Subject: enclosed picking cell with three delta robots

Hello,

We build packing lines for our own plants and need an enclosed cell in which three delta robots in a row move wrapped goods from one belt into trays on a second belt beside it. We expect to order about 20 cells a year. This is a mid-priced machine.

Most goods weigh 0.5 kg, the heaviest 3 kg. Nothing on the belts is wider than 250 mm or higher than 80 mm, and it arrives within 25 mm of the belt's middle. Each robot should move 60 of the light goods a minute and set them down within 1 mm; heavy goods may go slower. Our belts run in lanes 300 mm wide, 640 mm apart between centres and 950 mm above the floor. They run at up to 25 m/min with 60 kg on each.

Belts and controls included, the cell may take 5.6 m of the line, 2.1 m of depth and 2.8 m of height, and weigh 2 t. It has to come in through a doorway 2.0 m wide and 2.1 m high. The hall is dry, and its floor is up to 15 mm out of level. There is 400 V three-phase supply, 8 kW for each cell, and air at 6 bar.

Nobody may reach a moving robot; ISO 13857 applies, also where the goods pass. Guards must stay locked until the robots stand. The robots must be visible from all four sides. Anyone along the front or rear needs an emergency stop within 1.5 m.

The aisles in front and behind are 1.3 m wide. Jams occur at the infeed, the left half of the front, and are cleared every shift while trucks pass, so whatever is opened there must not stand out into the aisle.

Regards,
Line engineering

The designer's answer:

**Reach, pace and loads**

1. **Reach.** Goods lie up to 320 + 25 = 345 mm from the robots' centre line. Each robot works 190 mm either way along the belts, so it must reach √(345² + 190²) = 394 mm. With 350 mm arms and 790 mm rods, the shoulders then run from about 27° up to 73° down, inside their range of 42° up to 96° down. The rods tilt sideways by asin(394/790) = 30°; the joints allow 40°.

2. **Pace.** Sixty picks a minute leave 1 s for two crossings of 640 mm. At 0.3 s each, a crossing needs 4 × 0.64/0.3² = 28 m/s² and peaks at 4.3 m/s. Near the middle that is about 460 to 540°/s at the shoulder, depending on the platform's height. The remaining 0.4 s is for dipping and gripping.

3. **Grip.** A 50 mm cup at 0.8 bar holds 1,963 mm² × 0.08 N/mm² = 157 N. Carrying 3 kg sideways at 8 m/s², with a friction of 0.5, takes 3 × (9.81 + 8/0.5) = 77 N; 0.5 kg at 28 m/s² takes 33 N.

**Three robots without crossed elbows**

4. **Pitch and turn.** The robots hang 950 mm apart. If all faced straight ahead, level elbows of neighbours would meet with their centres 950 − 2 × 540 × cos 30° = 15 mm apart, and each elbow is 50 mm wide. I turn the first robot 10° one way and the other two 8° the other way. The centres then pass 112 and 132 mm apart. The controller must still keep neighbours apart.

5. **Beams.** Two 100 × 100 × 8 steel tubes carry three 20 mm adapter plates. They rest on the end headers and, through stubs, on the middle posts. An outer robot and its plate weigh about 100 kg. Half of that on a 1,867 mm span sags FL³/48EI = 0.08 mm. Without the middle support the span doubles, and the same load at its middle would sag eight times as far.

**A frame that passes the doorway**

6. **Bolted folded struts.** The body is 3,980 × 1,790 × 2,200 mm. A welded frame of that size does not pass the doorway upright or on its side. Aluminium profile would bolt together too, but needs separate cable ducts. Folded struts, 120 mm deep, hold the cables themselves behind removable flaps. Corner posts are 1.5 mm sheet; middle posts and rails are 3 mm.

7. **End panels as braces.** They are screwed to the sill and, over 2 mm shims, to the header and both corner posts. I estimate a sway of about 6 Hz with the posts screwed and 4 Hz without.

8. **Controls in the front wall.** A 300 mm deep cabinet behind the cell would make it about 2,190 mm deep, over the limit. Built into the right front bay it adds only its doors, and leaves 930 mm for an access door.

**Guards for a busy aisle**

9. **Sliding leaves at the infeed.** A pair of hinged doors would stand 0.9 m into the aisle. Three 608 mm leaves in three tracks stay within the wall, but for one handle that stands 28 mm proud, and open one or two leaves wide. The other doors are hinged; the widest leaf is 1,094 mm.

10. **Locks.** Six coded guard locks hold until a controlled stop has finished: motors brake, holding brakes close, torque goes off. Each of the six posts has a stop button.

11. **Belt tunnels.** A rod comes within about 700 mm of the belt gates, where an opening up to 120 mm high needs at least 850 mm. So a fixed tunnel, 250 mm long, is welded to the end panel round each gate. The rod leans 20°, which puts it 700 + 250 × cos 20° = 935 mm from the tunnel's mouth. The opening is 115 mm high over the belt and leaves 35 mm above the highest goods.

**Shoulders and rods**

12. **Geared motors.** At 28 m/s², about 1.5 kg of goods, platform and rods asks some 15 N m of an arm. The rotor's 3.3 × 10⁻⁴ kg m² × 38.5² × 120 rad/s², the estimated peak near the middle of a crossing, adds 59 N m; with the arm and the weight the total is about 80 N m. A direct drive avoids the rotor term but must give about 20 N m, eight times this motor's 2.4 N m. The 38.5:1 planetary set gives 85 N m rated and 150 N m peak. At 700°/s the motor turns 4,492 rpm of its 4,500. The brake holds 2 × 38.5 = 77 N m.

13. **Bearings and hub.** Two 7005 B bearings back to back have contact lines 46 mm apart. Peak torque is 150/0.35 = 430 N at the elbow, which loads the nearer line with 430 × 74/46 = 690 N. The 7075 hub is slit and clamped by two M8 screws; I estimate 220 N m of grip, to be tested. Its key only sets the angle.

14. **Rods that come off.** Carbon tubes keep arms and rods light. Open sockets with acetal liners sit on 14 mm stainless balls, and two 64 N springs hold each pair of rods. In a crash the sockets leave the balls.

**Belts**

15. **Height and drive.** Sill, threshold, saddle and conveyor put the belt at 949 mm; the frame's feet add the last millimetre. Each 0.37 kW geared motor gives 30 N m, or 30/0.053 = 566 N of pull. A belt with 60 kg needs about 67 × 9.81 × 0.3 = 197 N. Jack screws move the tail roller 10 mm in or 20 mm out to tension and track the belt.

**Cables and air**

16. Cables run through bushed 56 mm ways at the sill and header joints, along the headers and down through each robot's base plate. Motor and encoder cables do not move. On each robot, one 6 mm vacuum hose follows an arm and a rod, with a loop at each joint.

**How the pieces are made for 20 cells a year**

- Struts, flaps, covers, panels, tunnels, doors and cabinet: laser and press brake, which need no tooling of their own. Painted steel suits a dry hall.
- Beams: sawn tube, welded; the robots' seats are reamed in a jig afterwards. Shims and 13.5 mm holes take up the weldment's tolerance.
- Drive brackets, hubs, elbows, platforms: milled aluminium. Shafts, housings, balls, sockets, liners: turned.
- Conveyor sides, legs, tracks, leaf frames: sawn extrusions.
- Cowlings: injection-moulded ABS, 3 mm walls, 1° draft. At 180 a year the mould is a heavy charge on each, so vacuum forming must be priced against it before release.
- Bought: motors, gear sets, brakes, encoders, bearings, carbon tubes, belts, locks, controls.

**Assembly and service**

1. Anchor the feet, stand the posts, bolt in cabinet and rails. Serrated bolts bite through the paint and earth the struts.
2. Fit the bearer; lower in the beams, shim and bolt them.
3. Build the drives on the bench, hang each robot from below, then fit arms, platform and rods. A pin through hub and bracket sets each encoder's zero.
4. Slide in the conveyors and fit their legs.
5. Fit end and rear panels, doors and leaves, then the cabinet gear and cables.
6. Close the roof, flaps and covers. For service, each flap unhooks after its locks are undone.

**Check against the brief**

- 60 picks a minute: to be tested.
- 3 kg: the cup holds it; shoulder torque at the rim of the reach is to be tested.
- Goods 250 × 80 mm: met; each gate and its tunnel are 370 mm wide and 115 mm high over the belt.
- Goods within 25 mm of the middle: met; their edge comes 125 + 25 = 150 mm from the middle, the gates are open to 185 mm, and the reach in point 1 includes the 25 mm.
- Placing within 1 mm: estimated 0.1 mm for the robot plus 0.2 mm for frame sway; to be tested. Each arcminute of gear backlash moves an elbow 0.1 mm, so a limit for it must be agreed with the gear set's maker.
- Belt interfaces: met; 292 mm belts in 300 mm lanes, 640 mm apart, levelled to 950 mm.
- 25 m/min with 60 kg: met by calculation, at 31 m/min.
- Space: met; 5,040 × 1,890 × 2,503 mm over belts (tail rollers fully out), knobs and signal tower.
- 2 t: estimated 1.7 t, to be weighed.
- Doorway: met; the widest piece is the 1,790 mm roof.
- Floor 15 mm out: met if the cell is levelled from the highest spot under its feet and legs; the frame's feet lift 35 mm, the conveyor feet 20 mm, but these shorten by only 5 mm.
- Supply: 400 V and 6 bar met; 8 kW is an estimate that leaves no reserve. The draw over a full cycle must be worked out and measured, and the drives' power limited if it is more.
- ISO 13857: **missed in an overrun**. In normal work the belt tunnels keep both limits: a rod stays about 935 mm from the mouth, where at least 850 mm is needed, and the opening is 115 mm high, where that distance allows at most 120 mm. Past its software limits, a robot could come nearer.
- Locked guards: met as specified; the safety controller frees the six locks only after the brakes have closed and both contactors have dropped. To be validated on the first cell.
- Aisles: met; at the infeed only the 28 mm handle stands out, within the 2.1 m of depth allowed. Elsewhere the widest door takes about 1,100 mm of the 1,300 mm aisle while open.
- View from four sides: met; clear panes in the leaves and the door in front, in two doors behind and in each end panel.
- Emergency stop: met, within about 1 m along front and rear.
- Mid-range price: not costed; the parts need quotes, and you would have to name a price limit.

Two further weak spots: the end panels brace the frame but have no interlock, so the robots must not run with one off; each panel still needs a position switch on the safety controller. The shoulders have software limits only, no hard stops. An overrun could bring a rod nearer the belt gates, so before release each shoulder needs hard stops, and the tunnels must suit the reach these leave. A plain pin would overload the gear set: at 700°/s the rotor carries ½ × 0.49 × 12.2² = 36 J, and at the set's peak of 150 N m that takes 36/150 = 0.24 rad, or 14°, to stop. Buffers with that travel, and the length of tunnel that goes with them, have still to be worked out; the model lacks the hard stops.

design.py (build123d, millimetres) builds the pieces and their assembly, and ends with product, the parts list, where each made piece names the folder of its shop programs. Its other words: bodies: what moves as one, the first standing still; joins: how the copies of a body hold; joints: a tree, each at 0 in the pose drawn; stops: copies that meet at the end of a range; loops: pins that close a linkage; couples: gears, screws, belts and cables; springs: their two ends; cables: drawn only; order: each copy with the way it comes from, and how far; show: about six seconds of the product at work; yearly: how many are made in a year; spec: the ratings, loads, sizes and flows of such a product; drives: what moves each axis; tools: tool points with their payload. Part 1 of 5:

FILE: design.py
"""Enclosed picking cell: three delta robots over two belts, in a bolted frame of folded struts.

x runs along the belts from the left end face, y from the front face to the rear, z up from the floor.
Pieces of the walls are built as seen from outside: x to the right, y up, the outer face on z = 0.
"""
import math
from collections import namedtuple

from build123d import *


# ---- Frame
POST = 120  # side of a post, depth of a rail
BAY, END_BAY, DOOR_BAY = 1810, 1550, 930  # between posts; the door shares its bay with the cabinet
LENGTH, DEPTH, HEIGHT = 2 * BAY + 3 * POST, END_BAY + 2 * POST, 2200
FOOT_H, PAD_T, FOOT_T, FOOT_GAP = 100, 8, 4, 2
SPINDLE_IN, FOOT_SCREW_Z = 41, 40  # levelling screw behind the flap's face, and the screw that keeps the foot on it
SHOE_D, SHOE_TOP, SHOE_BORE, SHOE_FLOOR, SPINDLE_L = 50, 85, 16.25, 12, 140  # the shoe guides the levelling screw, which lifts 0 to 35
CORNER_ANCHOR, MID_ANCHOR = (99, 99), (0, 92)  # each foot is anchored by an M12 before the frame is set on it
ROOF_T = 2
TOP = HEIGHT - ROOF_T
THIN, SKIN, THICK = 1.5, 2, 3  # standard struts and flaps; panels; reinforced struts
THIN_BEND, POST_PLATE_T = 2.5, 10
CORNER_CUT, CORNER_OPEN = 78, 86
POST_BEND = 5.5
MID_OPEN, MID_CUT = 74, 30  # the lips beside the opening take a gooseneck punch
RETURN = 14  # depth of the returns round every opening, and of the flaps
RAIL_H, RAIL_LIP, SILL_LIP, SILL_SET = 200, 25, 28, 25
BOTTOM_H, BOTTOM_LIP, END_BOTTOM_LIP = 70, 23, 70
HEADER_Z, SILL_Z = TOP - RAIL_H, 600
SILL_TOP = SILL_Z + RAIL_H
END_PLATE_T = 5
RAIL_BOLTS = [(50, 40), (50, 160)]  # (depth, height) in a rail's end
BOTTOM_BOLTS = [(38, 38), (68, 38)]
DUCT, DUCT_AT = 56, (50, 100)  # cable way through every joint
OUTLET, OUTLET_X, LEAD_HOLE = 50, 250, 12  # cable outlets in the rails' backs, and in the cabinet's side
OUTLETS = {"Long header": [k * OUTLET_X for k in (-3, -1, 1, 3)], "Short header": [OUTLET_X], "Short sill": [OUTLET_X], "End sill": [0]}
FLAP_GAP, HOOK = 2, 8
LUG_W, LUG_L, LUG_T, LUG_HOLE = 120, 58, 4, 42
LOCK_HEAD, LOCK_BARREL = 26, 16
STOP_Z, POST_LOCK_Z, CORNER_LOCK_X = 1350, 1150, -14
END_LOCK_X, GRIP_X, GRIP_Z, GRIP_W, GRIP_H = 400, (105, 700), 551, 90, 40
THRESHOLD_W, THRESHOLD_H, THRESHOLD_T, THRESHOLD_CAP = 100, 30, 2, 5
SLEEVE_D = 10  # round each screw that passes a threshold
DECK = SILL_TOP + THRESHOLD_H  # what doors, panels and conveyors stand on
ROOF_IN, ROOF_X, END_ROOF_X, ROOF_HOLE = 60, (-750, 0, 750), (-500, 500), 6.6  # roof screws M5, with room for the play of the bolted frame
PANEL_D, PANEL_IN, PANEL_GAP = 55, 32, 2  # depth of the fixed panels and of their screws, and the shimmed gap over them
REAR_SCREW_X, END_SCREW_X = (-820, -280, 280, 820), (-565, 0, 565)
BRACE_Y, BRACE_HOLE = (-540, 0, 540), 6.6  # screwed to the corner posts too, the end panels brace the frame across the belts
TRACK_IN, TRACK_SCREW_X, TRACK_PAIR = 90, (-600, 0, 600), 78
CLINCH_D, CLINCH_L = 5, 15  # self-clinching studs, their heads flush under the coat
BUTTON_HOLE = 22.3  # IEC 60947-5-1

# ---- Windows and doors
PANE_T, PANE_LAP = 6, 18
TAPE_T, TAPE_W, LEAF_TAPE_W = 1, 15, 9  # the panes sit on foam tape, which lets them grow with heat
END_WINDOW_W, END_WINDOW_Z = 1470, (1275, 1910)
BELT_GATE_W, BELT_GATE_Z = 370, 1064  # 115 over the belt; ISO 13857 allows 120 at 850 from the robots
TUNNEL_L, TUNNEL_H = 250, 104  # its walls end over the conveyors' motors
DOOR_GAP, DOOR_D, DOOR_FRAME, WIDE_DOOR_BAY = 3, 25, 80, 1100
OPENING_H = HEADER_Z - DECK
DOOR_Z = DECK + OPENING_H / 2
HINGE_PITCH, HINGE_L, HINGE_D, HINGE_T, HINGE_SCREW, HINGE_SWING = 530, 60, 12, 6, (22, 18), 120
CLINCH_HOLE = 6.4  # for the M5 nuts behind the hinges
HANDLE_PITCH, HANDLE_H, HANDLE_W, HANDLE_IN, LEAF_HANDLE_IN = 120, 40, 22, 42, 22
SWITCH_L, SWITCH_W, SWITCH_T, SWITCH_PITCH, SWITCH_IN = 120, 40, 20, 100, 42  # guard lock on each door's jamb
ACTUATOR_T, ACTUATOR_STUDS = 6, [(s * 27, 26) for s in (-1, 1)]  # its coded tongue on the door
BUFFER_Y, BUFFER_PITCH = (-400, 400), 40  # the door shuts on two buffers, 2 short of the lock
BOLT_X, BOLT_D, BOLT_STROKE, BOLT_NOSE, BOLT_STUDS = 150, 8, 10, 14, [(s * 42, 8) for s in (-1, 1)]  # guard lock over each sliding leaf
LEAF_W, LEAF_BAR, LEAF_D, LEAF_REBATE, LEAF_WALL, GLIDER_T = 608, 45, 20, (12, 7), 2, 2
TRACK_L, TRACK_SET, TRACK_PITCH, TRACK_RIB, TRACK_FLOOR, TRACK_H = BAY - 2, 9, 24, 3, 4, 14
LEAF_H = OPENING_H - 2 * (TRACK_FLOOR + GLIDER_T)
LEAF_STEP = (BAY - LEAF_W) / 2
LEAVES = [((k - 1) * LEAF_STEP, TRACK_SET + k * TRACK_PITCH + TRACK_RIB + 0.5) for k in range(3)]  # middle, and depth of the face
LEAF_BOLTS = [(x + BOLT_X, deep + LEAF_D / 2) for x, deep in LEAVES]

# ---- Cabinet
CAB_W, CAB_D, CAB_LIP, CAB_PLATE_T = BAY - DOOR_BAY, 300, 25, 4
CAB_X = LENGTH - POST - CAB_W / 2
CAB_DOOR_W, CAB_DOOR_D, CAB_PROUD, CAB_SEAM = 435, 19, 25, 4
CAB_DOOR_Z = (FOOT_H + CAB_PLATE_T, TOP - CAB_PLATE_T - 1)
PIVOT_D, PIVOT_L, PIVOT_IN, PIVOT_EAR = 6, 16, 11, 9  # the doors turn on grooved pins in ears of the cabinet's plates
MULLION_W, MULLION_T = 40, 5
CROSS_L = CAB_W / 2 - CAB_LIP - MULLION_W / 2  # lips, mullion and cross bars are the frame that the doors seal on
GASKET_W, GASKET_H, GASKET_IN = 12, 27, (4, 10, 12.5)  # squeezed to 23; in from a door's meeting edge, hinge edge and ends
DOOR_EARTH = (165, 660)
PANEL_W, PANEL_H, PANEL_Z = 310, 205, 1660  # touch panel
PANEL_KEYS = [(125, 54, 28), (125, -9, 28), (114, -73, 36), (35, -76, 28), (-78, -76, 28)]
SCREEN = (-22, 21, 232, 138)
BUTTON_Z, BUTTON_PITCH = 1486, 103
VENT, VENT_CUT, FAN_Z, OUTLET_Z = 152, 125, 357, 1957
MAIN_SWITCH_Z, CAB_LOCK_IN = 358, 30
GEAR_PANEL_W, GEAR_PANEL_H, GEAR_PANEL_X, GEAR_PANEL_Z, GEAR_SPACER = 370, 1700, 218, 1120, 30
GEAR_BOLTS = [(x, y) for x in (-160, 160) for y in (-820, 820)]
SERVO, SERVO_Y = (260, 260, 180), (600, 200, -200)
INVERTER, INVERTER_AT = (80, 180, 140), [(-70, -580), (70, -580)]
FILTER, FILTER_AT = (90, 220, 80), (-80, -200)
RESISTOR, RESISTOR_AT = (60, 220, 40), (90, -200)
AIR_UNIT, AIR_UNIT_AT = (60, 160, 70), (200, 420)  # outside the cabinet's left wall, behind the base cover
DIN_W, DIN_H, DIN_L, DIN_Y = 35, 7.5, 340, (560, 200, -520)  # top-hat rail, EN 60715
EARTH_Z = 1200  # earth stud on the back wall
ENTRY_X = 260  # the mains come in through the floor plate
LEAD_D = 4  # the front door's lock lead, on which its grommet seals

# ---- Robot beams
BEAM, BEAM_WALL, BEAM_Y, BEAM_PLATE_T, BEAM_BOLT = 100, 8, 320, 12, 20
BEAM_Z = TOP - BEAM / 2
SHIM_T, BEAM_HOLE = 3, 13.5  # a shim pack at every end plate, and wide holes, take up the weldment's tolerance
BEAM_END = BEAM_PLATE_T + SHIM_T
BEAM_L = LENGTH - 2 * (POST + BEAM_END)
STUB_L = DEPTH / 2 - BEAM_Y - BEAM / 2 - POST - BEAM_END
ADAPTER_W, ADAPTER_T, ADAPTER_HOLE = 540, 20, 340
ADAPTER_Z = TOP - BEAM - ADAPTER_T
PILOT_D, PILOT_L = 20, 4  # pilots of the robots' columns; their seats are reamed after welding
HANGER_AT, HANGER_PITCH = (-215, -345), 44  # keeps a robot's cables out of its arms' sweep
BEARER, BEARER_WALL, BEARER_L = 60, 4, END_BAY - 2 * BEAM_END
CAMERA_X, CAMERA_PITCH = 330, 60

# ---- Robots: r points out along an arm, t along its shoulder axis
ROBOT_PITCH, ROBOT_YAW = 950, (-80, -98, -98)
SHOULDER_R, SHOULDER_Z, ARM_L, ROD_L, ROD_GAP, PLATFORM_R = 190, 1790, 350, 790, 96, 50
ARM_DOWN, ARM_RANGE = 14, (-42, 96)  # below the horizontal: at rest, and from end to end
ELBOW_R = SHOULDER_R + ARM_L * math.cos(math.radians(ARM_DOWN))
ELBOW_Z = SHOULDER_Z - ARM_L * math.sin(math.radians(ARM_DOWN))
ROD_LEAN = math.degrees(math.asin((ELBOW_R - PLATFORM_R) / ROD_L))
PLATFORM_Z = ELBOW_Z - ROD_L * math.cos(math.radians(ROD_LEAN))
HANG, BASE_T = 110, 20  # shoulder axis to the base plate
BASE_Z = SHOULDER_Z + HANG
BASE_LOBE = [(240, -45), (240, 28), (307, 28), (307, 204), (235, 269), (155, 269), (88, 196)]
COLUMN_D, COLUMN_R, COLUMN_A, COLUMN_L = 36, 240, 26, ADAPTER_Z - BASE_Z - BASE_T
COWL_WALL, COWL_DRAFT = 3, 1
COWL_PLAN = [(50, 32), (286, 32), (286, 200), (232, 248), (143, 248), (92, 192), (50, 120)]  # r, t
COWL_SIDE = [(45, 20), (45, -75), (107, -202), (274, -176), (291, -130), (291, 20)]  # r, height from the base plate
COWL_END = [(10, 20), (10, -215), (196, -215), (254, -150), (254, 20)]  # t, height
COWL_EARS, COWL_EAR = [(295, 120), (187, 257), (100, 23)], 24
BOARD_W, BOARD_H, BOARD_T, BOARD_LIFT = 110, 120, 1.6, 10
BOARD_HOLES = [(x, y) for x in (-50, 50) for y in (-55, 55)]
BOARD_PEGS = [(BOARD_W / 2 - 4.58, s * 6.85) for s in (-1, 1)]  # of the trunk's Micro-Fit socket
DRIVE_PLUGS = [(1, 22, 35), (-1, 7, -7), (1, -34, -22)]  # for each shoulder: which end of the board, and where its brake and its encoder plug in
VALVE_PLUG, RELEASE_PLUG = -44, 46
RELEASE_AT = (215, -5)  # the button that frees the brakes looks down from the base plate's front edge
HOOD_W, HOOD_L, HOOD_H, HOOD_FOOT = 140, 130, 45, 20
EJECTOR_AT, TERMINAL_AT, HOSE_HOLE_AT, UNIT_PITCH = (130, -85), (55, -165), (190, -45), 66
EJECTOR, TERMINAL = (46, 24, 30), (46, 60, 30)

# ---- Shoulder drive, along t from the middle of the arm
RATIO = 38.5
DRIVE_D, TIE_PCD = 112, 98
BRACKET_Z, BRACKET_BOLT, BRACKET_DOWEL = (28, 72), 38, 15
DIAMOND_LAND, DIAMOND_FLANK = 1.2, 30  # a round dowel and a diamond pin locate each bracket
OUT_BEARING, OUT_SEAT_Z, OUT_RIB = (25, 47, 12), (37, 53), 42  # 7005 B, back to back on a rib: their lines of contact meet the axis 46 apart
OUT_NUT, OUT_NUT_Z, OUT_RELIEF, GEAR_PILOT = 38, (65, 72), (22.6, 2.5), 56  # KM 5, which sets their preload
OUT_END, OUT_COLLAR, OUT_Z, CARRIER_Z = 22, 32, (-24, 96), 73
SEAL_W, INPUT_SEAL = 7, 28
KEY_W, KEY_SUNK, KEY_OVER = 6, 3.5, 2.8  # DIN 6885 A
OUT_KEYS = [(0, 40), (84, 20)]  # middle, length
GEAR_BORE, GEAR_END = 84, 122
MOTOR_OD, MOTOR_GAP_D, MOTOR_BORE, MOTOR_STACK, MOTOR_COIL, MOTOR_Z = 85, 63, 51, 23, 5.5, 144
MOTOR_BEARING, MOTOR_SEAT_Z, MOTOR_LIP, WAVE_L = (15, 32, 9), (128, 177), 26, 2  # 6002; the rear one slides against a wave spring
HOUSING_END, SHIELD_END, SPIGOT, LEAD_Z = 180, 190, 3, 172
SUN_D, SUN_FLAT, SUN_Z = 12, 5, (103, 118)
BRAKE_OD, BRAKE_L, BRAKE_PCD, BRAKE_BORE, BRAKE_FLAT, BRAKE_HUB_L = 76, 32, 66, 10, 4.2, 14
ENCODER_OD, ENCODER_L, ENCODER_BORE = 58, 18, 8
ENCODER_Z = SHIELD_END + BRAKE_L
SLIP, PRESS, BOND = 0.03, 0.04, 0.1  # on the diameter: a pilot's play, a press fit's excess, a glue line
CARRIER_FIT, SUN_FIT = 0.05, 0.03  # seats u6 and s6 in the gear set's H7 bores, ISO 286
BORE_N7, BORE_K7, BORE_H7, SHAFT_M5 = -0.02, -0.01, 0.01, 0.01  # bearing seats, ISO 286
OUT_SEAT, MOTOR_SEAT, FLOAT_SEAT = OUT_BEARING[1] + BORE_K7, MOTOR_BEARING[1] + BORE_K7, MOTOR_BEARING[1] + BORE_H7

# ---- Arms, rods and platform
ARM_D, ARM_WALL, BALL_DROP = 50, 2, 25
ARM_REACH = math.sqrt(ARM_L**2 - BALL_DROP**2)
ARM_TILT = math.degrees(math.asin(BALL_DROP / ARM_L))
HUB_R, HUB_NECK, ARM_PLUG, PLUG_BORE, ELBOW_T = 30, 32, 25, 36, 18
ARM_TUBE_L = ARM_REACH - ELBOW_T / 2 - HUB_NECK
CAP_D, CAP_T = 36, 5
HUB_SLIT, CLAMP_X, CLAMP_Z, CLAMP_SEAT, CLAMP_SINK = 2, -20, 12, 14, 14  # two M8 draw the hub onto its shaft, which holds 220 N m
ZERO_AT, ZERO_D = (24, 22), 6  # a pin through hub and bracket sets the arm at rest, to master its encoder
BALL_D, NECK_D, STUD_COLLAR, STUD_FLATS, STUD_THREAD, STUD_L = 14, 7, 7, 14, 8, 12
STUD_REACH = (ROD_GAP - ARM_D) / 2
ROD_D, ROD_WALL = 12, 1.5
SOCKET_D, SOCKET_L, SOCKET_PLUG, SOCKET_MOUTH, SOCKET_THROAT = 24, 45, 20, 1.5, 12
LINER_D, LINER_DEEP, LINER_HOLE, BALL_PLAY = 17, 5, 10.5, 0.06
SPRING_AT, SPRING_D, SPRING_WIRE, SPRING_COILS, SPRING_FREE = 36, 10, 1.5, 29, 58  # 64 N as fitted
SPRING_EYE, EYE_REACH = 2.5, 6.5  # each hook hangs in the eye of a steel anchor
SPRING_L = ROD_GAP - 2 * (SOCKET_MOUTH + EYE_REACH)
PLATFORM_T, PLATFORM_NOSE, PLATFORM_POCKET = 20, 9, (22, 14, 29)
PORT_D, PORT_PITCH = 9.73, 0.907  # G1/8
CUP_D, CUP_H = 50, 22
HOSE_D, ARM_TIE_X, ROD_TIE_Z = 6, (180, 270), (245, 615)  # the cup's hose is tied to one arm and one rod, with a loop at each joint
ARM_TIE, ROD_TIE = (4.8, 1.3, (8, 5.6, 7.9)), (2.5, 1, (5, 3.6, 4.7))  # width and thickness of the strap, and its head

# ---- Conveyors
LANE_Y, LANE_W, BELT_W, BELT_T = 320, 300, 292, 2
SIDE_T, SIDE_H, SADDLE_T = 25, 110, 10
ROLLER_Z = DECK + SADDLE_T + SIDE_H / 2
ROLLER_D, ROLLER_L, ROLLER_BORE, ROLLER_SEAT, CROWN = 104, 296, 95, (96, 14), (0.5, 70)
TAIL_X, HEAD_X = -485, 4425
CHEEK_NOSE, CHEEK_BUTT, CHEEK_R, CHEEK_SINK, PORT_Y = 55, 35, 25, 40, 32
TAKE_UP, JACK_SINK, JACK_L = 10, 65, 55  # jack screws move each tail cheek 10 in or 20 out, to tension and to track the belt
SIDE_L, SIDE_X, BELT_X = HEAD_X - TAIL_X - 2 * CHEEK_BUTT - TAKE_UP, (HEAD_X + TAIL_X + TAKE_UP) / 2, (HEAD_X + TAIL_X) / 2
GUIDE_L, GUIDE_T, GUIDE_SLOT, GUIDE_SCREW_X, GUIDE_CLAMP_X = 330, 4, (-310, -45), (36, -27), (-93, -195)  # slotted plates at the tail
IDLER_D, IDLER_AXLE, IDLER_Z, IDLER_X = 25, 12, -41, (-1720, -570, 570, 1720)  # they carry the return run 26 over the saddles
SLOT_Y, SLOT_MOUTH, SLOT_ROOM = 11, (10, 3), (16, 12)
BED_SCREW_X, BED_D = (100, 1150, 2150), 55
BED_L = SIDE_L / 2 - 25
ROLLER_BEARING, AXLE_D, AXLE_SEAT = (20, 42, 12), 28, 25  # 6004
ROLLER_JOURNAL, CHEEK_BORE = ROLLER_BEARING[0] + SHAFT_M5, ROLLER_BEARING[1] + BORE_N7
DRIVE_KEY = (225, 40)
GEARBOX_L, HOLLOW_END, GEARBOX_BOLT = 105, 106, (24, 47)
LEG_W, LEG_T, LEG_Z, LEG_X = 80, 40, 63, (-453, 4400)
LEG_Y, LEG_SCREW_X = LANE_W / 2 + SIDE_T - LEG_T / 2, 55
SADDLE_Y, SADDLE_SCREW_X = 195, 47

PITCH = {3: 0.5, 4: 0.7, 5: 0.8, 6: 1, 8: 1.25, 10: 1.5, 12: 1.75, 16: 2, 20: 1.5, 22: 1.5, 25: 1.5, PORT_D: PORT_PITCH}
CLEAR = {3: 3.4, 4: 4.5, 5: 5.5, 6: 6.6, 8: 9, 10: 11, 12: 13.5}
UP, DOWN = (Align.CENTER, Align.CENTER, Align.MIN), (Align.CENTER, Align.CENTER, Align.MAX)
X, Y, Z = Vector(1, 0, 0), Vector(0, 1, 0), Vector(0, 0, 1)
RAIL_END = Plane((0, 0, 0), x_dir=-Z, z_dir=X)  # a rail's section: depth, height


# ---- Features that many pieces share

Bore = namedtuple("Bore", "at along d depth kind", defaults=["cut"])  # kind: cut, drill, ream, tap, blind ream, blind jig ream, blind tap


def add_holes(bores):
    """Takes the holes out of the part in hand. A blind one is drilled on past its thread or seat."""
    tools = []
    for at, along, d, depth, kind in bores:
        mouth = Plane(at, z_dir=along)
        tools.append(Solid.make_cylinder(d / 2, depth, mouth))
        if kind.startswith("blind"):
            core, more = (d - PITCH[d], 3 * PITCH[d]) if kind == "blind tap" else (d - 0.2, 0.5 if kind == "blind jig ream" else 2)
            tools.append(Solid.make_cylinder(core / 2, more, mouth.offset(depth)))
            tools.append(Solid.make_cone(core / 2, 0, 0.3 * core, mouth.offset(depth + more)))
    add(tools, mode=Mode.SUBTRACT)


def polar(r, angle):
    return r * math.cos(math.radians(angle)), r * math.sin(math.radians(angle))


def turned_by(point, angle):
    return tuple(Vector(point).rotate(Axis.Z, angle))[:2]


def rounded(points, radius=0, inset=0):
    """An outline through the points, with round corners."""
    with BuildSketch() as outline:
        with BuildLine():
            Polyline(*points, close=True)
        make_face()
        if inset:
            offset(amount=-inset, kind=Kind.INTERSECTION)
        if radius:
            fillet(outline.vertices(), radius - inset)
    return outline.sketch


def bend_radius(t):
    return THIN_BEND if t == THIN else t


def band(points, t, radius=None):
    """Section of a folded sheet along its middle line."""
    points, sides, middle = [Vector(p) for p in points], [], (radius or bend_radius(t)) + t / 2
    ways = [(b - a).normalized() for a, b in zip(points, points[1:])]
    for side in (t / 2, -t / 2):
        here, edges = points[0] + Z.cross(ways[0]) * side, []
        for corner, before, after in zip(points[1:], ways, ways[1:]):
            back = middle * math.tan(math.radians(before.get_angle(after)) / 2)
            start, end = corner - before * back + Z.cross(before) * side, corner + after * back + Z.cross(after) * side
            edges += [Edge.make_line(here, start), Edge.make_tangent_arc(start, before, end)]
            here = end
        sides.append([*edges, Edge.make_line(here, points[-1] + Z.cross(ways[-1]) * side)])
    caps = [Edge.make_line(p + Z.cross(w) * t / 2, p - Z.cross(w) * t / 2) for p, w in ((points[0], ways[0]), (points[-1], ways[-1]))]
    return Face(Wire([caps[0], *sides[0], caps[1], *sides[1]]))


def box_outline(w, h):
    return [(-w / 2, -h / 2), (w / 2, -h / 2), (w / 2, h / 2), (-w / 2, h / 2)]


def tray(outline, t, flanges):
    """A sheet with its face on z = 0 and its edges folded back. A flange is a depth, 0 for none, or (depth, toe) if it turns outward again."""
    corners, outer = [Vector(p) for p in outline], bend_radius(t) + t
    ways = [(b - a).normalized() for a, b in zip(corners, corners[1:] + corners[:1])]
    slant = [math.tan(math.radians(a.get_angle(b)) / 2) for a, b in zip(ways[-1:] + ways, ways)]
    with BuildPart() as sheet:
        extrude(rounded(outline, inset=outer), amount=t, dir=-Z)
        for k, (way, flange) in enumerate(zip(ways, flanges)):
            if not flange:
                continue
            depth, toe = flange if isinstance(flange, tuple) else (flange, 0)
            length, first, last = (corners[(k + 1) % len(corners)] - corners[k]).length, slant[k], slant[(k + 1) % len(corners)]
            across = Plane(corners[k], x_dir=way.cross(Z), z_dir=-way)
            rim = [(-t / 2, t / 2 - depth), (toe, t / 2 - depth)] if toe else [(-t / 2, -depth)]
            section = across.offset(-outer * first) * band([(-outer - 1, -t / 2), (-t / 2, -t / 2), *rim], t)
            extrude(section, amount=length - outer * (first + last), dir=way)
            if not toe:  # the flange runs on to close the corner
                wing = rounded([(-t, -depth), (0, -depth), (0, -outer - 1), (-t, -outer - 1)])
                gaps = [0.2 * bool(flanges[(k + s) % len(flanges)]) for s in (-1, 1)]
                extrude(across.offset(-t * first - gaps[0]) * wing, amount=length - t * (first + last) - sum(gaps), dir=way)
    return sheet.part


def half_section(profile):
    """Half the section of a round piece: (r, z) from corner to corner; (r, z, radius) is reached by an arc."""
    with BuildSketch(Plane.XZ) as section:
        with BuildLine():
            for a, b in zip(profile, profile[1:] + profile[:1]):
                RadiusArc(a[:2], b[:2], b[2]) if len(b) > 2 else Line(a[:2], b)
        make_face()
    return section.sketch


def stepped(start, steps, lead=0.5):
    """Outline of a shaft from z = start through (diameter, end); every step has a lead-in."""
    profile, z = [(0, start)], start
    sizes = [0, *(d for d, _ in steps), 0]
    for before, (d, end), after in zip(sizes, steps, sizes[2:]):
        profile += [(d / 2 - lead, z), (d / 2, z + lead)] if d > before + 2 * lead else [(d / 2, z)]
        profile += [(d / 2, end - lead), (d / 2 - lead, end)] if d > after + 2 * lead else [(d / 2, end)]
        z = end
    return [*profile, (0, z)]


def add_ring(outer, bore, start, end, mode=Mode.ADD):
    add(Solid.revolve(half_section([(bore / 2, start), (outer / 2, start), (outer / 2, end), (bore / 2, end)]).face(), 360, Axis.Z), mode=mode)


def add_block(x, y, z, mode=Mode.ADD):
    add(Solid.make_box(x[1] - x[0], y[1] - y[0], z[1] - z[0], Plane((x[0], y[0], z[0]))), mode=mode)


def add_hexagon(flats, start, end, mode=Mode.ADD):
    with BuildSketch(Plane.XY.offset(start)) as hexagon:
        RegularPolygon(flats / 2, 6, major_radius=False)
    extrude(hexagon.sketch, amount=end - start, mode=mode)


def add_keyseat(d, middle, length):
    seat = Plane((0, d / 2 - KEY_SUNK, middle), x_dir=Z, z_dir=Y)
    with BuildSketch(seat) as slot:
        SlotOverall(length, KEY_W)
    extrude(slot.sketch, amount=KEY_W, mode=Mode.SUBTRACT)


def add_keyed_bore(d, start, end):
    add_ring(d, 0, start, end, Mode.SUBTRACT)
    add_block((-KEY_W / 2, KEY_W / 2), (0, d / 2 + KEY_OVER), (start, end), Mode.SUBTRACT)


# ---- Posts and feet

POST_Z = (FOOT_H + POST_PLATE_T, TOP - POST_PLATE_T)
CORNER_OUTLINE = [(CORNER_CUT, 0), (POST, 0), (POST, POST), (0, POST), (0, CORNER_CUT)]
MID_OUTLINE = [(-POST / 2, 0), (POST / 2, 0), (POST / 2, POST), (-POST / 2, POST)]
CORNER_FACE = Location(Plane((CORNER_CUT / 2, CORNER_CUT / 2, 0), x_dir=X - Y, z_dir=-X - Y))  # where the flap lies
MID_FACE = Location(Plane.XZ)
CORNER_SPINDLE, MID_SPINDLE = (CORNER_CUT / 2 + SPINDLE_IN / math.sqrt(2),) * 2, (0, SPINDLE_IN)
JOINT_BOLTS = [(d, z + h) for z in (SILL_Z, HEADER_Z) for d, h in RAIL_BOLTS] + [(d, FOOT_H + h) for d, h in BOTTOM_BOLTS]
JOINT_HOLES = [(d, z, CLEAR[10]) for d, z in JOINT_BOLTS] + [(DUCT_AT[0], z + DUCT_AT[1], DUCT) for z in (SILL_Z, HEADER_Z)]
BRACE_HOLES = [(PANEL_IN, DOOR_Z + y, CLEAR[5]) for y in BRACE_Y]


def make_corner_post():
    """Seven bends: the back corner, and on each side an edge, the slant and a return."""
    h, on_slant = THIN / 2, lambda x, z: tuple((CORNER_FACE * Pos(x, 0, z)).position)[:2]
    edge = CORNER_OPEN / 2 + h
    half = [(POST - h, h), (CORNER_CUT + h * (math.sqrt(2) - 1), h), on_slant(edge, -h), on_slant(edge, -RETURN)]
    with BuildPart() as post:
        extrude(Pos(0, 0, POST_Z[0]) * band([*half[::-1], (POST - h, POST - h), *((y, x) for x, y in half)], THIN, POST_BEND), amount=POST_Z[1] - POST_Z[0], dir=Z)
        add_holes([Bore(at, way, d, THIN) for deep, z, d in JOINT_HOLES + BRACE_HOLES for at, way in (((POST, deep, z), -X), ((deep, POST, z), -Y))])
    return post.part


def make_middle_post():
    h = THICK / 2
    side, cut = POST / 2 - h, MID_CUT - h * (2 - math.sqrt(2))
    half = [(MID_OPEN / 2 + h, RETURN), (MID_OPEN / 2 + h, h), (side, h), (side, POST - h - cut), (side - cut, POST - h)]
    with BuildPart() as post:
        extrude(Pos(0, 0, POST_Z[0]) * band([*half, *((-x, y) for x, y in half[::-1])], THICK), amount=POST_Z[1] - POST_Z[0], dir=Z)
        add_holes([Bore((POST / 2, deep, z), -X, d, POST) for deep, z, d in JOINT_HOLES])
        add_holes([Bore((0, POST, z + s * BEAM_BOLT), -Y, BEAM_HOLE, THICK) for z in (BEAM_Z, DECK - BEARER / 2) for s in (-1, 1)])
    return post.part


def post_plate_holes(spindle):
    return [Bore((*spindle, POST_PLATE_T), -Z, 16, POST_PLATE_T, "tap")]


def make_post_plate(outline, spindle):
    with BuildPart() as plate:
        extrude(rounded(outline, 3), amount=POST_PLATE_T, dir=Z)
        add_holes(post_plate_holes(spindle))
    return plate.part


def make_corner_plate():
    return make_post_plate(CORNER_OUTLINE, CORNER_SPINDLE)


def make_middle_plate():
    return make_post_plate(MID_OUTLINE, MID_SPINDLE)


def foot_holes(face):
    return [Bore((face * Pos(0, FOOT_SCREW_Z)).position, -Plane(face).z_dir, 8, FOOT_T, "tap")]


def anchor_holes(anchor):
    return [Bore((*anchor, PAD_T), Z, CLEAR[12], FOOT_T, "drill")]


FOOT_WALL = FOOT_H - PAD_T - FOOT_GAP


def add_cup(outline, walls, anchor):
    """A cup round the levelling screw's shoe."""
    add(Pos(0, 0, PAD_T) * tray(outline, FOOT_T, [FOOT_WALL * wall for wall in walls]).mirror(Plane.XY))
    add_holes(anchor_holes(anchor))


SHOE_Z = PAD_T + FOOT_T
SHOE_OUTSIDE = [(SHOE_D / 2, SHOE_TOP), (SHOE_D / 2, SHOE_Z), (0, SHOE_Z)]
SHOE_INSIDE = [(0, SHOE_Z + SHOE_FLOOR), (SHOE_BORE / 2, SHOE_Z + SHOE_FLOOR), (SHOE_BORE / 2, SHOE_TOP - 1), (SHOE_BORE / 2 + 1, SHOE_TOP)]
SHOE_HOLES = [Bore((0, -SHOE_D / 2, FOOT_SCREW_Z), Y, CLEAR[8], SHOE_D / 2 - 4, "drill")]


def make_foot_shoe():
    """Spreads the levelling screw's load over the cup's floor; the foot's screw clamps it in the bore."""
    with BuildPart() as shoe:
        revolve(half_section(SHOE_OUTSIDE + SHOE_INSIDE), Axis.Z)
        add_holes(SHOE_HOLES)
    return shoe.part


def make_corner_foot():
    with BuildPart() as foot:
        add_cup(CORNER_OUTLINE, (0, 1, 1, 0, 0), CORNER_ANCHOR)
    return foot.part


def make_foot_front():
    """Closes the corner foot on its three outer sides."""
    half = [(POST, FOOT_T / 2), (CORNER_CUT + FOOT_T / 2 * (math.sqrt(2) - 1), FOOT_T / 2)]
    with BuildPart() as front:
        extrude(Pos(0, 0, PAD_T) * band([*half, *((y, x) for x, y in half[::-1])], FOOT_T), amount=FOOT_WALL, dir=Z)
        add_holes(foot_holes(CORNER_FACE))
    return front.part


def make_middle_foot():
    with BuildPart() as foot:
        add_cup(MID_OUTLINE, (1, 1, 1, 1), MID_ANCHOR)
        add_holes(foot_holes(MID_FACE))
    return foot.part


def make_pad(outline, anchor):
    with BuildPart() as pad:
        extrude(rounded(outline, 4), amount=PAD_T, dir=Z)
        add_holes([Bore((*anchor, 0), Z, CLEAR[12], PAD_T)])
    return pad.part


def make_corner_pad():
    return make_pad(CORNER_OUTLINE, CORNER_ANCHOR)


def make_middle_pad():
    return make_pad(MID_OUTLINE, MID_ANCHOR)


# ---- Rails

def rail_taps(top=(), bottom=()):
    """M5 holes at (x, depth) in a rail's upper and lower flange."""
    return [Bore((x, y, -deep), way, 5, THICK, "tap") for y, way, row in ((RAIL_H, -Y, top), (0, Y, bottom)) for x, deep in row]


TRACK_SCREWS = [(x + s * TRACK_PAIR / 2, TRACK_IN) for x in TRACK_SCREW_X for s in (-1, 1)]
REAR_SCREWS, END_SCREWS = [(x, PANEL_IN) for x in REAR_SCREW_X], [(x, PANEL_IN) for x in END_SCREW_X]
SHORT_SCREWS = [(s * DOOR_BAY / 3, TRACK_IN) for s in (-1, 1)]
SADDLE_SCREWS = [(a * LANE_Y + b * SADDLE_Y, TRACK_IN) for a in (-1, 1) for b in (-1, 1)]
LONG_HEADER_HOLES = rail_taps([(x, ROOF_IN) for x in ROOF_X], TRACK_SCREWS + REAR_SCREWS)
LONG_HEADER_HOLES += [Bore((x + aside, 0, -deep - back), Y, CLINCH_D, THICK, "drill") for x, deep in LEAF_BOLTS for aside, back in BOLT_STUDS]
SHORT_HEADER_HOLES = rail_taps([(0, ROOF_IN)])
HEADER_BOLT_HOLES = [Bore((x, 0, -deep), Y, BOLT_NOSE + 1, THICK) for x, deep in LEAF_BOLTS]
END_HEADER_HOLES = rail_taps([(x, ROOF_IN) for x in END_ROOF_X], END_SCREWS)
LONG_SILL_HOLES, SHORT_SILL_HOLES = rail_taps(TRACK_SCREWS[::2] + REAR_SCREWS), rail_taps(SHORT_SCREWS)
END_SILL_HOLES = rail_taps(END_SCREWS + SADDLE_SCREWS)
BEAM_BOLTS = [(a * BEAM_Y + b * BEAM_BOLT, BEAM_Z - HEADER_Z) for a in (-1, 1) for b in (-1, 1)]
HALF = THICK / 2
RAIL_BACK = [(POST - HALF, HALF), (POST - HALF, RAIL_H - HALF), (HALF, RAIL_H - HALF)]
OPEN_RAIL = [(RETURN, RAIL_LIP - HALF), (HALF, RAIL_LIP - HALF), (HALF, HALF), *RAIL_BACK, (HALF, RAIL_H - RAIL_LIP + HALF), (RETURN, RAIL_H - RAIL_LIP + HALF)]
COVERED_RAIL = [(SILL_SET, HALF), *RAIL_BACK, (HALF, RAIL_H - SILL_LIP + HALF), (RETURN, RAIL_H - SILL_LIP + HALF)]


def make_rail(bay, section, holes=(), outlets=(), bolts=()):
    with BuildPart() as rail:
        extrude(RAIL_END * band(section, THICK), amount=bay / 2 - END_PLATE_T, both=True)
        back = [(x, DUCT_AT[1], OUTLET) for x in outlets] + [(x, y, BEAM_HOLE) for x, y in bolts]
        if holes:
            add_holes([*holes, *(Bore((x, y, -POST), Z, d, THICK) for x, y, d in back)])
    return rail.part


def make_long_header():
    return make_rail(BAY, OPEN_RAIL, LONG_HEADER_HOLES + HEADER_BOLT_HOLES, OUTLETS["Long header"])


def make_short_header():
    return make_rail(DOOR_BAY, OPEN_RAIL, SHORT_HEADER_HOLES, OUTLETS["Short header"])


def make_end_header():
    return make_rail(END_BAY, OPEN_RAIL, END_HEADER_HOLES, bolts=BEAM_BOLTS)


def make_long_sill():
    return make_rail(BAY, COVERED_RAIL, LONG_SILL_HOLES)


def make_short_sill():
    return make_rail(DOOR_BAY, COVERED_RAIL, SHORT_SILL_HOLES, OUTLETS["Short sill"])


def make_end_sill():
    return make_rail(END_BAY, OPEN_RAIL, END_SILL_HOLES, OUTLETS["End sill"])


def make_bottom_rail(bay, lip):
    return make_rail(bay, [(RETURN, lip - HALF), (HALF, lip - HALF), (HALF, HALF), (POST - HALF, HALF), (POST - HALF, BOTTOM_H)])


def make_long_bottom_rail():
    return make_bottom_rail(BAY, BOTTOM_LIP)


def make_short_bottom_rail():
    return make_bottom_rail(DOOR_BAY, BOTTOM_LIP)


def make_end_bottom_rail():
    return make_bottom_rail(END_BAY, END_BOTTOM_LIP)


def make_end_plate(height, holes):
    with BuildPart() as plate:
        with BuildSketch():
            with Locations((POST / 2, height / 2)):
                RectangleRounded(POST, height, THICK)
        extrude(amount=END_PLATE_T)
        add_holes([Bore((x, y, 0), Z, d, END_PLATE_T) for (x, y), d in holes])
    return plate.part


def make_rail_plate():
    return make_end_plate(RAIL_H, [*((at, CLEAR[10]) for at in RAIL_BOLTS), (DUCT_AT, DUCT)])


def make_bottom_plate():
    return make_end_plate(BOTTOM_H, [(at, CLEAR[10]) for at in BOTTOM_BOLTS])


LUG_HOLES = [Bore((0, 0, 0), -Z, 8, LUG_T, "tap")]


def make_lock_lug():
    with BuildPart() as lug:
        with BuildSketch():
            with Locations((0, LUG_HOLE - LUG_L / 2)):
                RectangleRounded(LUG_W, LUG_L, 2)
        extrude(amount=-LUG_T)
        add_holes(LUG_HOLES)
    return lug.part


# ---- Flaps and covers: each hooks behind a return along one long edge, and is locked through its face

LOCK_IN = LUG_HOLE - THICK - FLAP_GAP
RAIL_FLAP_H = RAIL_H - 2 * (RAIL_LIP + FLAP_GAP)
POST_FLAP_L, POST_FLAP_Z = POST_Z[1] - POST_Z[0] - 2 * FLAP_GAP, sum(POST_Z) / 2
COVER_Z = (FOOT_H + BOTTOM_LIP + FLAP_GAP, SILL_TOP - SILL_LIP - FLAP_GAP)
END_COVER_Z = (FOOT_H + END_BOTTOM_LIP + FLAP_GAP, SILL_Z - FLAP_GAP)
COVER_H, END_COVER_H = COVER_Z[1] - COVER_Z[0], END_COVER_Z[1] - END_COVER_Z[0]
CORNER_FLAP_W, MID_FLAP_W = CORNER_OPEN - 2 * FLAP_GAP, MID_OPEN - 2 * FLAP_GAP
POST_STOP = (STOP_Z - POST_FLAP_Z, 0)
CORNER_LOCK, MID_LOCK = (POST_LOCK_Z - POST_FLAP_Z, -CORNER_LOCK_X), (POST_LOCK_Z - POST_FLAP_Z, MID_FLAP_W / 2 - LOCK_IN)
RAIL_LOCKS, COVER_LOCKS = [(0, RAIL_FLAP_H / 2 - LOCK_IN)], [(0, COVER_H / 2 - LOCK_IN)]
END_COVER_LOCKS = [(s * END_LOCK_X, END_COVER_H / 2 + FLAP_GAP - LUG_HOLE) for s in (-1, 1)]
GRIPS = [(s * x, GRIP_Z - sum(END_COVER_Z) / 2) for x in GRIP_X for s in (-1, 1)]


def flap_width(bay, count=1):
    return (bay - 2 * END_PLATE_T) / count - 2 * FLAP_GAP


def make_flap(w, h, locks, stops=(), grips=()):
    with BuildPart() as flap:
        add(tray(box_outline(w, h), THIN, [(RETURN + THIN + 0.3, HOOK), RETURN, RETURN, RETURN]))
        add_holes([Bore((*at, 0), -Z, d, THIN) for row, d in ((locks, LOCK_BARREL + 0.5), (stops, BUTTON_HOLE)) for at in row])
        if grips:
            with Locations(*grips):
                Box(GRIP_W - 6, GRIP_H - 6, 2 * THIN, mode=Mode.SUBTRACT)
    return flap.part


def make_corner_flap():
    return make_flap(POST_FLAP_L, CORNER_FLAP_W, [CORNER_LOCK], [POST_STOP])


def make_middle_flap():
    return make_flap(POST_FLAP_L, MID_FLAP_W, [MID_LOCK], [POST_STOP])


def make_long_flap():
    return make_flap(flap_width(BAY), RAIL_FLAP_H, RAIL_LOCKS)


def make_short_flap():
    return make_flap(flap_width(DOOR_BAY), RAIL_FLAP_H, RAIL_LOCKS)


def make_end_flap():
    return make_flap(flap_width(END_BAY), RAIL_FLAP_H, RAIL_LOCKS)


def make_base_cover():
    return make_flap(flap_width(BAY, 2), COVER_H, COVER_LOCKS)


def make_door_bay_cover():
    return make_flap(flap_width(DOOR_BAY), COVER_H, COVER_LOCKS)


def make_end_cover():
    return make_flap(flap_width(END_BAY), END_COVER_H, END_COVER_LOCKS, grips=GRIPS)


# ---- Roof

BAY_X = (POST + BAY / 2, LENGTH - POST - BAY / 2)
DOOR_BAY_X = 2 * POST + BAY + DOOR_BAY / 2
TOWER_AT = (LENGTH - CORNER_SPINDLE[0], CORNER_SPINDLE[1])
ROOF_SCREWS = [*((BAY_X[0] + x, ROOF_IN) for x in ROOF_X), (DOOR_BAY_X, ROOF_IN), (CAB_X, ROOF_IN),
               *((bay + x, DEPTH - ROOF_IN) for bay in BAY_X for x in ROOF_X),
               *((x, DEPTH / 2 + y) for x in (ROOF_IN, LENGTH - ROOF_IN) for y in END_ROOF_X)]


def make_roof():
    outline = [(CORNER_CUT, 0), (LENGTH - CORNER_CUT, 0), (LENGTH, CORNER_CUT), (LENGTH, DEPTH - CORNER_CUT),
               (LENGTH - CORNER_CUT, DEPTH), (CORNER_CUT, DEPTH), (0, DEPTH - CORNER_CUT), (0, CORNER_CUT)]
    with BuildPart() as roof:
        extrude(rounded(outline), amount=ROOF_T, dir=Z)
        add_holes([*(Bore((*at, 0), Z, ROOF_HOLE, ROOF_T) for at in ROOF_SCREWS), Bore((*TOWER_AT, 0), Z, 17, ROOF_T)])
    return roof.part


# ---- Robot beams and the conveyors' bearer

def make_square_tube(side, wall, length, holes=()):
    with BuildPart() as tube:
        with BuildSketch(Plane.YZ):
            RectangleRounded(side, side, 2 * wall)
            RectangleRounded(side - 2 * wall, side - 2 * wall, wall, mode=Mode.SUBTRACT)
        extrude(amount=length / 2, both=True)
        if holes:
            add_holes(holes)
    return tube.part


CAMERA_HOLES = [Bore((CAMERA_X - LENGTH / 2 + s * CAMERA_PITCH / 2, 0, -BEAM / 2), Z, 5, BEAM_WALL, "tap") for s in (-1, 1)]
BEARER_HOLES = [Bore((x, 0, BEARER / 2), -Z, 5, BEARER_WALL, "tap") for x, _ in SADDLE_SCREWS]
BEAM_PLATE_HOLES = [Bore((s * BEAM_BOLT, 0, 0), Z, 10, BEAM_PLATE_T, "tap") for s in (-1, 1)]


def make_robot_beam():
    return make_square_tube(BEAM, BEAM_WALL, BEAM_L, CAMERA_HOLES)


def make_beam_stub():
    return make_square_tube(BEAM, BEAM_WALL, STUB_L)


def make_bearer():
    return make_square_tube(BEARER, BEARER_WALL, BEARER_L, BEARER_HOLES)


def make_beam_plate():
    with BuildPart() as plate:
        with BuildSketch():
            RectangleRounded(BEAM, BEAM, 6)
        extrude(amount=BEAM_PLATE_T)
        add_holes(BEAM_PLATE_HOLES)
    return plate.part


def make_beam_shim():
    """A whole shim pack as one piece; it slides in over the two bolts."""
    with BuildPart() as shim:
        with BuildSketch():
            RectangleRounded(BEAM, BEAM, 6)
            with Locations(*[(s * BEAM_BOLT, -BEAM / 2) for s in (-1, 1)]):
                SlotCenterToCenter(BEAM, BEAM_HOLE, rotation=90, mode=Mode.SUBTRACT)
        extrude(amount=SHIM_T)
    return shim.part


COLUMNS_AT = [polar(COLUMN_R, yaw + COLUMN_A + a) for yaw in ROBOT_YAW[:2] for a in (0, 120, 240)]
ADAPTER_HOLES = [Bore((*at, 0), Z, CLEAR[12], ADAPTER_T, "drill") for at in COLUMNS_AT]
ADAPTER_SEATS = [Bore((*at, 0), Z, PILOT_D, PILOT_L + 1, "blind jig ream") for at in COLUMNS_AT]
HANGER_TAPS = [Bore((HANGER_AT[0] + s * HANGER_PITCH / 2, HANGER_AT[1], 0), Z, 5, 10, "blind tap") for s in (-1, 1)]


def make_adapter_plate():
    with BuildPart() as plate:
        with BuildSketch():
            RectangleRounded(ADAPTER_W, 2 * BEAM_Y + BEAM, 20)
            Circle(ADAPTER_HOLE / 2, mode=Mode.SUBTRACT)
        extrude(amount=ADAPTER_T)
        add_holes(ADAPTER_HOLES + ADAPTER_SEATS + HANGER_TAPS)
    return plate.part


# ---- Thresholds, fixed panels and guard doors

def upright_holes(row, height):
    return [Bore((x, height, -deep), -Y, CLEAR[5], height, "drill") for x, deep in row]


def sleeved_holes(row):
    return [*upright_holes(row, THRESHOLD_H), *(Bore((x, THRESHOLD_H, -deep), -Y, SLEEVE_D + 0.2, THRESHOLD_T, "drill") for x, deep in row)]


LONG_THRESHOLD_HOLES = sleeved_holes(TRACK_SCREWS[::2] + REAR_SCREWS)
SHORT_THRESHOLD_HOLES, END_THRESHOLD_HOLES = sleeved_holes(SHORT_SCREWS), sleeved_holes(END_SCREWS + SADDLE_SCREWS)


def make_threshold(bay, holes):
    with BuildPart() as threshold:
        with BuildSketch(RAIL_END):
            with Locations((THRESHOLD_W / 2, THRESHOLD_H / 2)):
                Rectangle(THRESHOLD_W, THRESHOLD_H)
                Rectangle(THRESHOLD_W - 2 * THRESHOLD_T, THRESHOLD_H - 2 * THRESHOLD_T, mode=Mode.SUBTRACT)
        extrude(amount=bay / 2 - THRESHOLD_CAP, both=True)
        add_holes(holes)
    return threshold.part


def make_long_threshold():
    return make_threshold(BAY, LONG_THRESHOLD_HOLES)


def make_short_threshold():
    return make_threshold(DOOR_BAY, SHORT_THRESHOLD_HOLES)


def make_end_threshold():
    return make_threshold(END_BAY, END_THRESHOLD_HOLES)


END_WINDOW_H, END_WINDOW_Y = END_WINDOW_Z[1] - END_WINDOW_Z[0], sum(END_WINDOW_Z) / 2 - DOOR_Z
PANEL_OUTLINE = [(-1, -OPENING_H / 2), (1, -OPENING_H / 2), (1, OPENING_H / 2 - PANEL_GAP), (-1, OPENING_H / 2 - PANEL_GAP)]
JAMB_SCREWS = [y + s * pitch / 2 for y, pitch in ((0, SWITCH_PITCH), *((y, BUFFER_PITCH) for y in BUFFER_Y)) for s in (-1, 1)]


def panel_tray(w, up=1, gap=1):
    return tray([(up * s * (w / 2 - gap), up * y) for s, y in PANEL_OUTLINE], SKIN, [PANEL_D] * 4)


def panel_screws(xs):
    return [Bore((x, OPENING_H / 2, -PANEL_IN), -Y, CLEAR[5], OPENING_H) for x in xs]


def make_end_panel():
    with BuildPart() as panel:
        add(panel_tray(END_BAY, gap=PANEL_GAP))
        with Locations((0, END_WINDOW_Y)):
            Box(END_WINDOW_W, END_WINDOW_H, 2 * SKIN, mode=Mode.SUBTRACT)
        for lane in (-LANE_Y, LANE_Y):
            add_block((lane - BELT_GATE_W / 2, lane + BELT_GATE_W / 2), (-OPENING_H / 2, BELT_GATE_Z - DOOR_Z), (-PANEL_D, 0), Mode.SUBTRACT)
        add_holes(panel_screws(END_SCREW_X))
        add_holes([Bore((END_BAY / 2, y, -PANEL_IN), -X, BRACE_HOLE, END_BAY) for y in BRACE_Y])
    return panel.part


def make_belt_tunnel():
    """Keeps hands away from the robots' rods. It stands on the end panel's face, round the gate, whose top edge is y = 0."""
    h = SKIN / 2
    half = [(BELT_GATE_W / 2 + h, -TUNNEL_H), (BELT_GATE_W / 2 + h, h)]
    with BuildPart() as tunnel:
        extrude(band([*half, *((-x, y) for x, y in half[::-1])], SKIN), amount=TUNNEL_L, dir=Z)
    return tunnel.part


def make_rear_panel(w, up):
    """Closes the outer end of a rear bay, and carries the door's lock and buffers"""
    with BuildPart() as panel:
        add(panel_tray(w, up))
        add_holes(panel_screws([x - (BAY - w) / 2 for x in REAR_SCREW_X[2:]]))
        add_holes([Bore((-w / 2 + 1, y, -SWITCH_IN), X, CLEAR[5], SKIN) for y in JAMB_SCREWS])
    return panel.part


def make_wide_rear_panel():
    return make_rear_panel(BAY - DOOR_BAY, 1)


def make_narrow_rear_panel():
    return make_rear_panel(BAY - WIDE_DOOR_BAY, -1)


DOOR_H = OPENING_H - 2 * DOOR_GAP
HINGE_Y = (-HINGE_PITCH, 0, HINGE_PITCH)


def hinge_holes(bay):
    return [Bore(((DOOR_GAP - bay) / 2 + HINGE_SCREW[0], y + s * HINGE_SCREW[1], 0), -Z, CLINCH_HOLE, SKIN, "drill") for y in HINGE_Y for s in (-1, 1)]


def door_holes(bay):
    return hinge_holes(bay) + [Bore((bay / 2 - inset, y, 0), -Z, CLINCH_D, SKIN, "drill") for y, inset in ACTUATOR_STUDS]


def make_guard_door(bay):
    w = bay - 2 * DOOR_GAP
    with BuildPart() as door:
        add(tray(box_outline(w, DOOR_H), SKIN, [DOOR_D] * 4))
        Box(w - 2 * DOOR_FRAME, DOOR_H - 2 * DOOR_FRAME, 2 * SKIN, mode=Mode.SUBTRACT)
        add_holes(door_holes(bay) + [Bore((w / 2 - HANDLE_IN, s * HANDLE_PITCH / 2, 0), -Z, CLEAR[6], SKIN) for s in (-1, 1)])
    return door.part


def make_door():
    return make_guard_door(DOOR_BAY)


def make_wide_door():
    return make_guard_door(WIDE_DOOR_BAY)


def make_pane(w, h):
    with BuildPart() as pane:
        with BuildSketch():
            RectangleRounded(w, h, 5)
        extrude(amount=-PANE_T)
    return pane.part


def make_pane_tape(w, h, wide=TAPE_W):
    with BuildPart() as tape:
        with BuildSketch():
            RectangleRounded(w, h, 5)
            Rectangle(w - 2 * wide, h - 2 * wide, mode=Mode.SUBTRACT)
        extrude(amount=-TAPE_T)
    return tape.part


END_PANE = (END_WINDOW_W + 2 * PANE_LAP, END_WINDOW_H + 2 * PANE_LAP)

DOOR_PANE, WIDE_DOOR_PANE = ((bay - 2 * (DOOR_GAP + DOOR_FRAME - PANE_LAP), DOOR_H - 2 * (DOOR_FRAME - PANE_LAP)) for bay in (DOOR_BAY, WIDE_DOOR_BAY))


def make_end_pane():
    return make_pane(*END_PANE)


def make_door_pane():
    return make_pane(*DOOR_PANE)


def make_wide_door_pane():
    return make_pane(*WIDE_DOOR_PANE)


# ---- Sliding leaves

TRACK_HOLES = upright_holes(TRACK_SCREWS, TRACK_FLOOR) + [Bore((-x, 0, -deep), Y, BOLT_NOSE + 1, TRACK_FLOOR, "drill") for x, deep in LEAF_BOLTS]
RIBS = [TRACK_SET + k * TRACK_PITCH for k in range(4)]
TRACK_SECTION = [(0, 0), (THRESHOLD_W, 0), (THRESHOLD_W, TRACK_FLOOR),
                 *(p for u in RIBS[::-1] for p in ((u + TRACK_RIB, TRACK_FLOOR), (u + TRACK_RIB, TRACK_H), (u, TRACK_H), (u, TRACK_FLOOR))), (0, TRACK_FLOOR)]
LEAF_LEDGE = (LEAF_BAR - LEAF_REBATE[0], LEAF_D - LEAF_REBATE[1])
LEAF_PANE = (LEAF_W - 2 * LEAF_LEDGE[0] - 4, LEAF_H - 2 * LEAF_LEDGE[0] - 4)
LEAF_SECTION = [(0, 0), (0, -LEAF_D), (LEAF_LEDGE[0], -LEAF_D), (LEAF_LEDGE[0], -LEAF_LEDGE[1]), (LEAF_BAR, -LEAF_LEDGE[1]), (LEAF_BAR, 0)]
STILE_HOLES = [Bore((s * HANDLE_PITCH / 2, LEAF_HANDLE_IN, 0), -Z, CLEAR[6], LEAF_D, "drill") for s in (-1, 1)]
STILE_HOLES += [Bore((*hole.at[:2], -LEAF_D), Z, 12, LEAF_WALL, "drill") for hole in STILE_HOLES]  # the screws' heads pass the back wall
STRIKE_HOLES = [Bore((-BOLT_X, 0, -LEAF_D / 2), Y, BOLT_NOSE + BOND, LEAF_WALL, "drill")]


def make_track():
    with BuildPart() as track:
        extrude(RAIL_END * rounded(TRACK_SECTION), amount=TRACK_L / 2, both=True)
        add_holes(TRACK_HOLES)
    return track.part


def make_leaf_bar(length, holes=()):
    """Hollow profile with a rebate for the pane, mitred at both ends; its outer edge lies on y = 0."""
    mitres = [(-length / 2, 0), (length / 2, 0), (length / 2 - LEAF_BAR, LEAF_BAR), (LEAF_BAR - length / 2, LEAF_BAR)]
    with BuildPart() as bar:
        extrude(Plane.YZ * rounded(LEAF_SECTION), amount=length / 2, both=True)
        extrude(Plane.YZ * rounded(LEAF_SECTION, inset=LEAF_WALL), amount=length / 2, both=True, mode=Mode.SUBTRACT)
        extrude(rounded(mitres), amount=LEAF_D, dir=-Z, mode=Mode.INTERSECT)
        if holes:
            add_holes(holes)
    return bar.part


def make_leaf_rail():
    return make_leaf_bar(LEAF_W)


def make_lock_rail():
    return make_leaf_bar(LEAF_W, STRIKE_HOLES)


def make_leaf_stile():
    return make_leaf_bar(LEAF_H)


def make_handle_stile():
    return make_leaf_bar(LEAF_H, STILE_HOLES)


def make_leaf_pane():
    return make_pane(*LEAF_PANE)


# ---- Cabinet: x from its middle, y from the front face

def unit_screws(size, at):
    return [(at[0], at[1] + s * (size[1] / 2 + 10)) for s in (-1, 1)]


PIVOT = (CAB_SEAM / 2 + CAB_DOOR_W - PIVOT_IN, PIVOT_IN - CAB_PROUD)
CAB_Z = (FOOT_H + CAB_PLATE_T, TOP - CAB_PLATE_T)
CABINET_HOLES = [Bore((-CAB_W / 2, SWITCH_IN, DOOR_Z + y), X, CLEAR[5], SKIN) for y in JAMB_SCREWS]
SWITCH_LEAD = (SWITCH_IN, DOOR_Z + SWITCH_L)
AIR_UNIT_HOLES = [Bore((-CAB_W / 2, AIR_UNIT_AT[0], z), X, CLINCH_D, SKIN, "drill") for _, z in unit_screws(AIR_UNIT, AIR_UNIT_AT)]
CAB_PLATE_HOLES = [*(Bore((s * PIVOT[0], PIVOT[1], CAB_PLATE_T), -Z, PIVOT_D, CAB_PLATE_T, "ream") for s in (-1, 1)),
                   Bore((0, ROOF_IN, CAB_PLATE_T), -Z, 5, CAB_PLATE_T, "tap")]
CAB_DOOR_H, CAB_DOOR_MID = CAB_DOOR_Z[1] - CAB_DOOR_Z[0], sum(CAB_DOOR_Z) / 2
PANEL_SCREWS = [(a * (PANEL_W / 2 - 10), b * (PANEL_H / 2 - 10)) for a in (-1, 1) for b in (-1, 1)]
VENT_SCREWS = [(s * (VENT / 2 - 6.5), s * (VENT / 2 - 6.5)) for s in (-1, 1)]
CAB_LOCK = (CAB_LOCK_IN - CAB_DOOR_W / 2, POST_LOCK_Z - CAB_DOOR_MID)


def make_cabinet_shell():
    h = SKIN / 2
    half = [(CAB_W / 2 - CAB_LIP, h), (CAB_W / 2 - h, h), (CAB_W / 2 - h, CAB_D - h)]
    with BuildPart() as shell:
        extrude(Pos(0, 0, CAB_Z[0]) * band([*half, *((-x, y) for x, y in half[::-1])], SKIN), amount=CAB_Z[1] - CAB_Z[0], dir=Z)
        add_holes([Bore((CAB_W / 2, deep, z), -X, d, CAB_W) for deep, z, d in JOINT_HOLES])
        add_holes([*CABINET_HOLES, *AIR_UNIT_HOLES, Bore((-CAB_W / 2, *SWITCH_LEAD), X, LEAD_HOLE, SKIN)])
    return shell.part


def make_cabinet_plate():
    with BuildPart() as plate:
        with BuildSketch():
            with Locations((0, CAB_D / 2)):
                RectangleRounded(CAB_W, CAB_D, 2 * SKIN)
            with Locations(*[(s * PIVOT[0], PIVOT[1] / 2) for s in (-1, 1)]):
                SlotCenterToCenter(-PIVOT[1], 2 * PIVOT_EAR, rotation=90)
            with Locations((ENTRY_X, CAB_D / 2)):
                Circle(10.25, mode=Mode.SUBTRACT)  # for an M20 gland
        extrude(amount=CAB_PLATE_T)
        add_holes(CAB_PLATE_HOLES)
    return plate.part


def make_mullion():
    with BuildPart() as bar:
        add_block((-MULLION_W / 2, MULLION_W / 2), (0, MULLION_T), CAB_Z)
    return bar.part


def make_cross_bar():
    with BuildPart() as bar:
        add_block((0, CROSS_L), (0, MULLION_T), (0, CAB_LIP))
    return bar.part


def cabinet_door_holes(side):
    """For the two pivots and the earth stud."""
    pivots = [Bore((side * (CAB_DOOR_W / 2 - PIVOT_IN), s * CAB_DOOR_H / 2, -PIVOT_IN), Y * -s, PIVOT_D + 0.2, SKIN, "drill") for s in (-1, 1)]
    return [*pivots, Bore((side * DOOR_EARTH[0], DOOR_EARTH[1], 0), -Z, CLINCH_D, SKIN, "drill")]
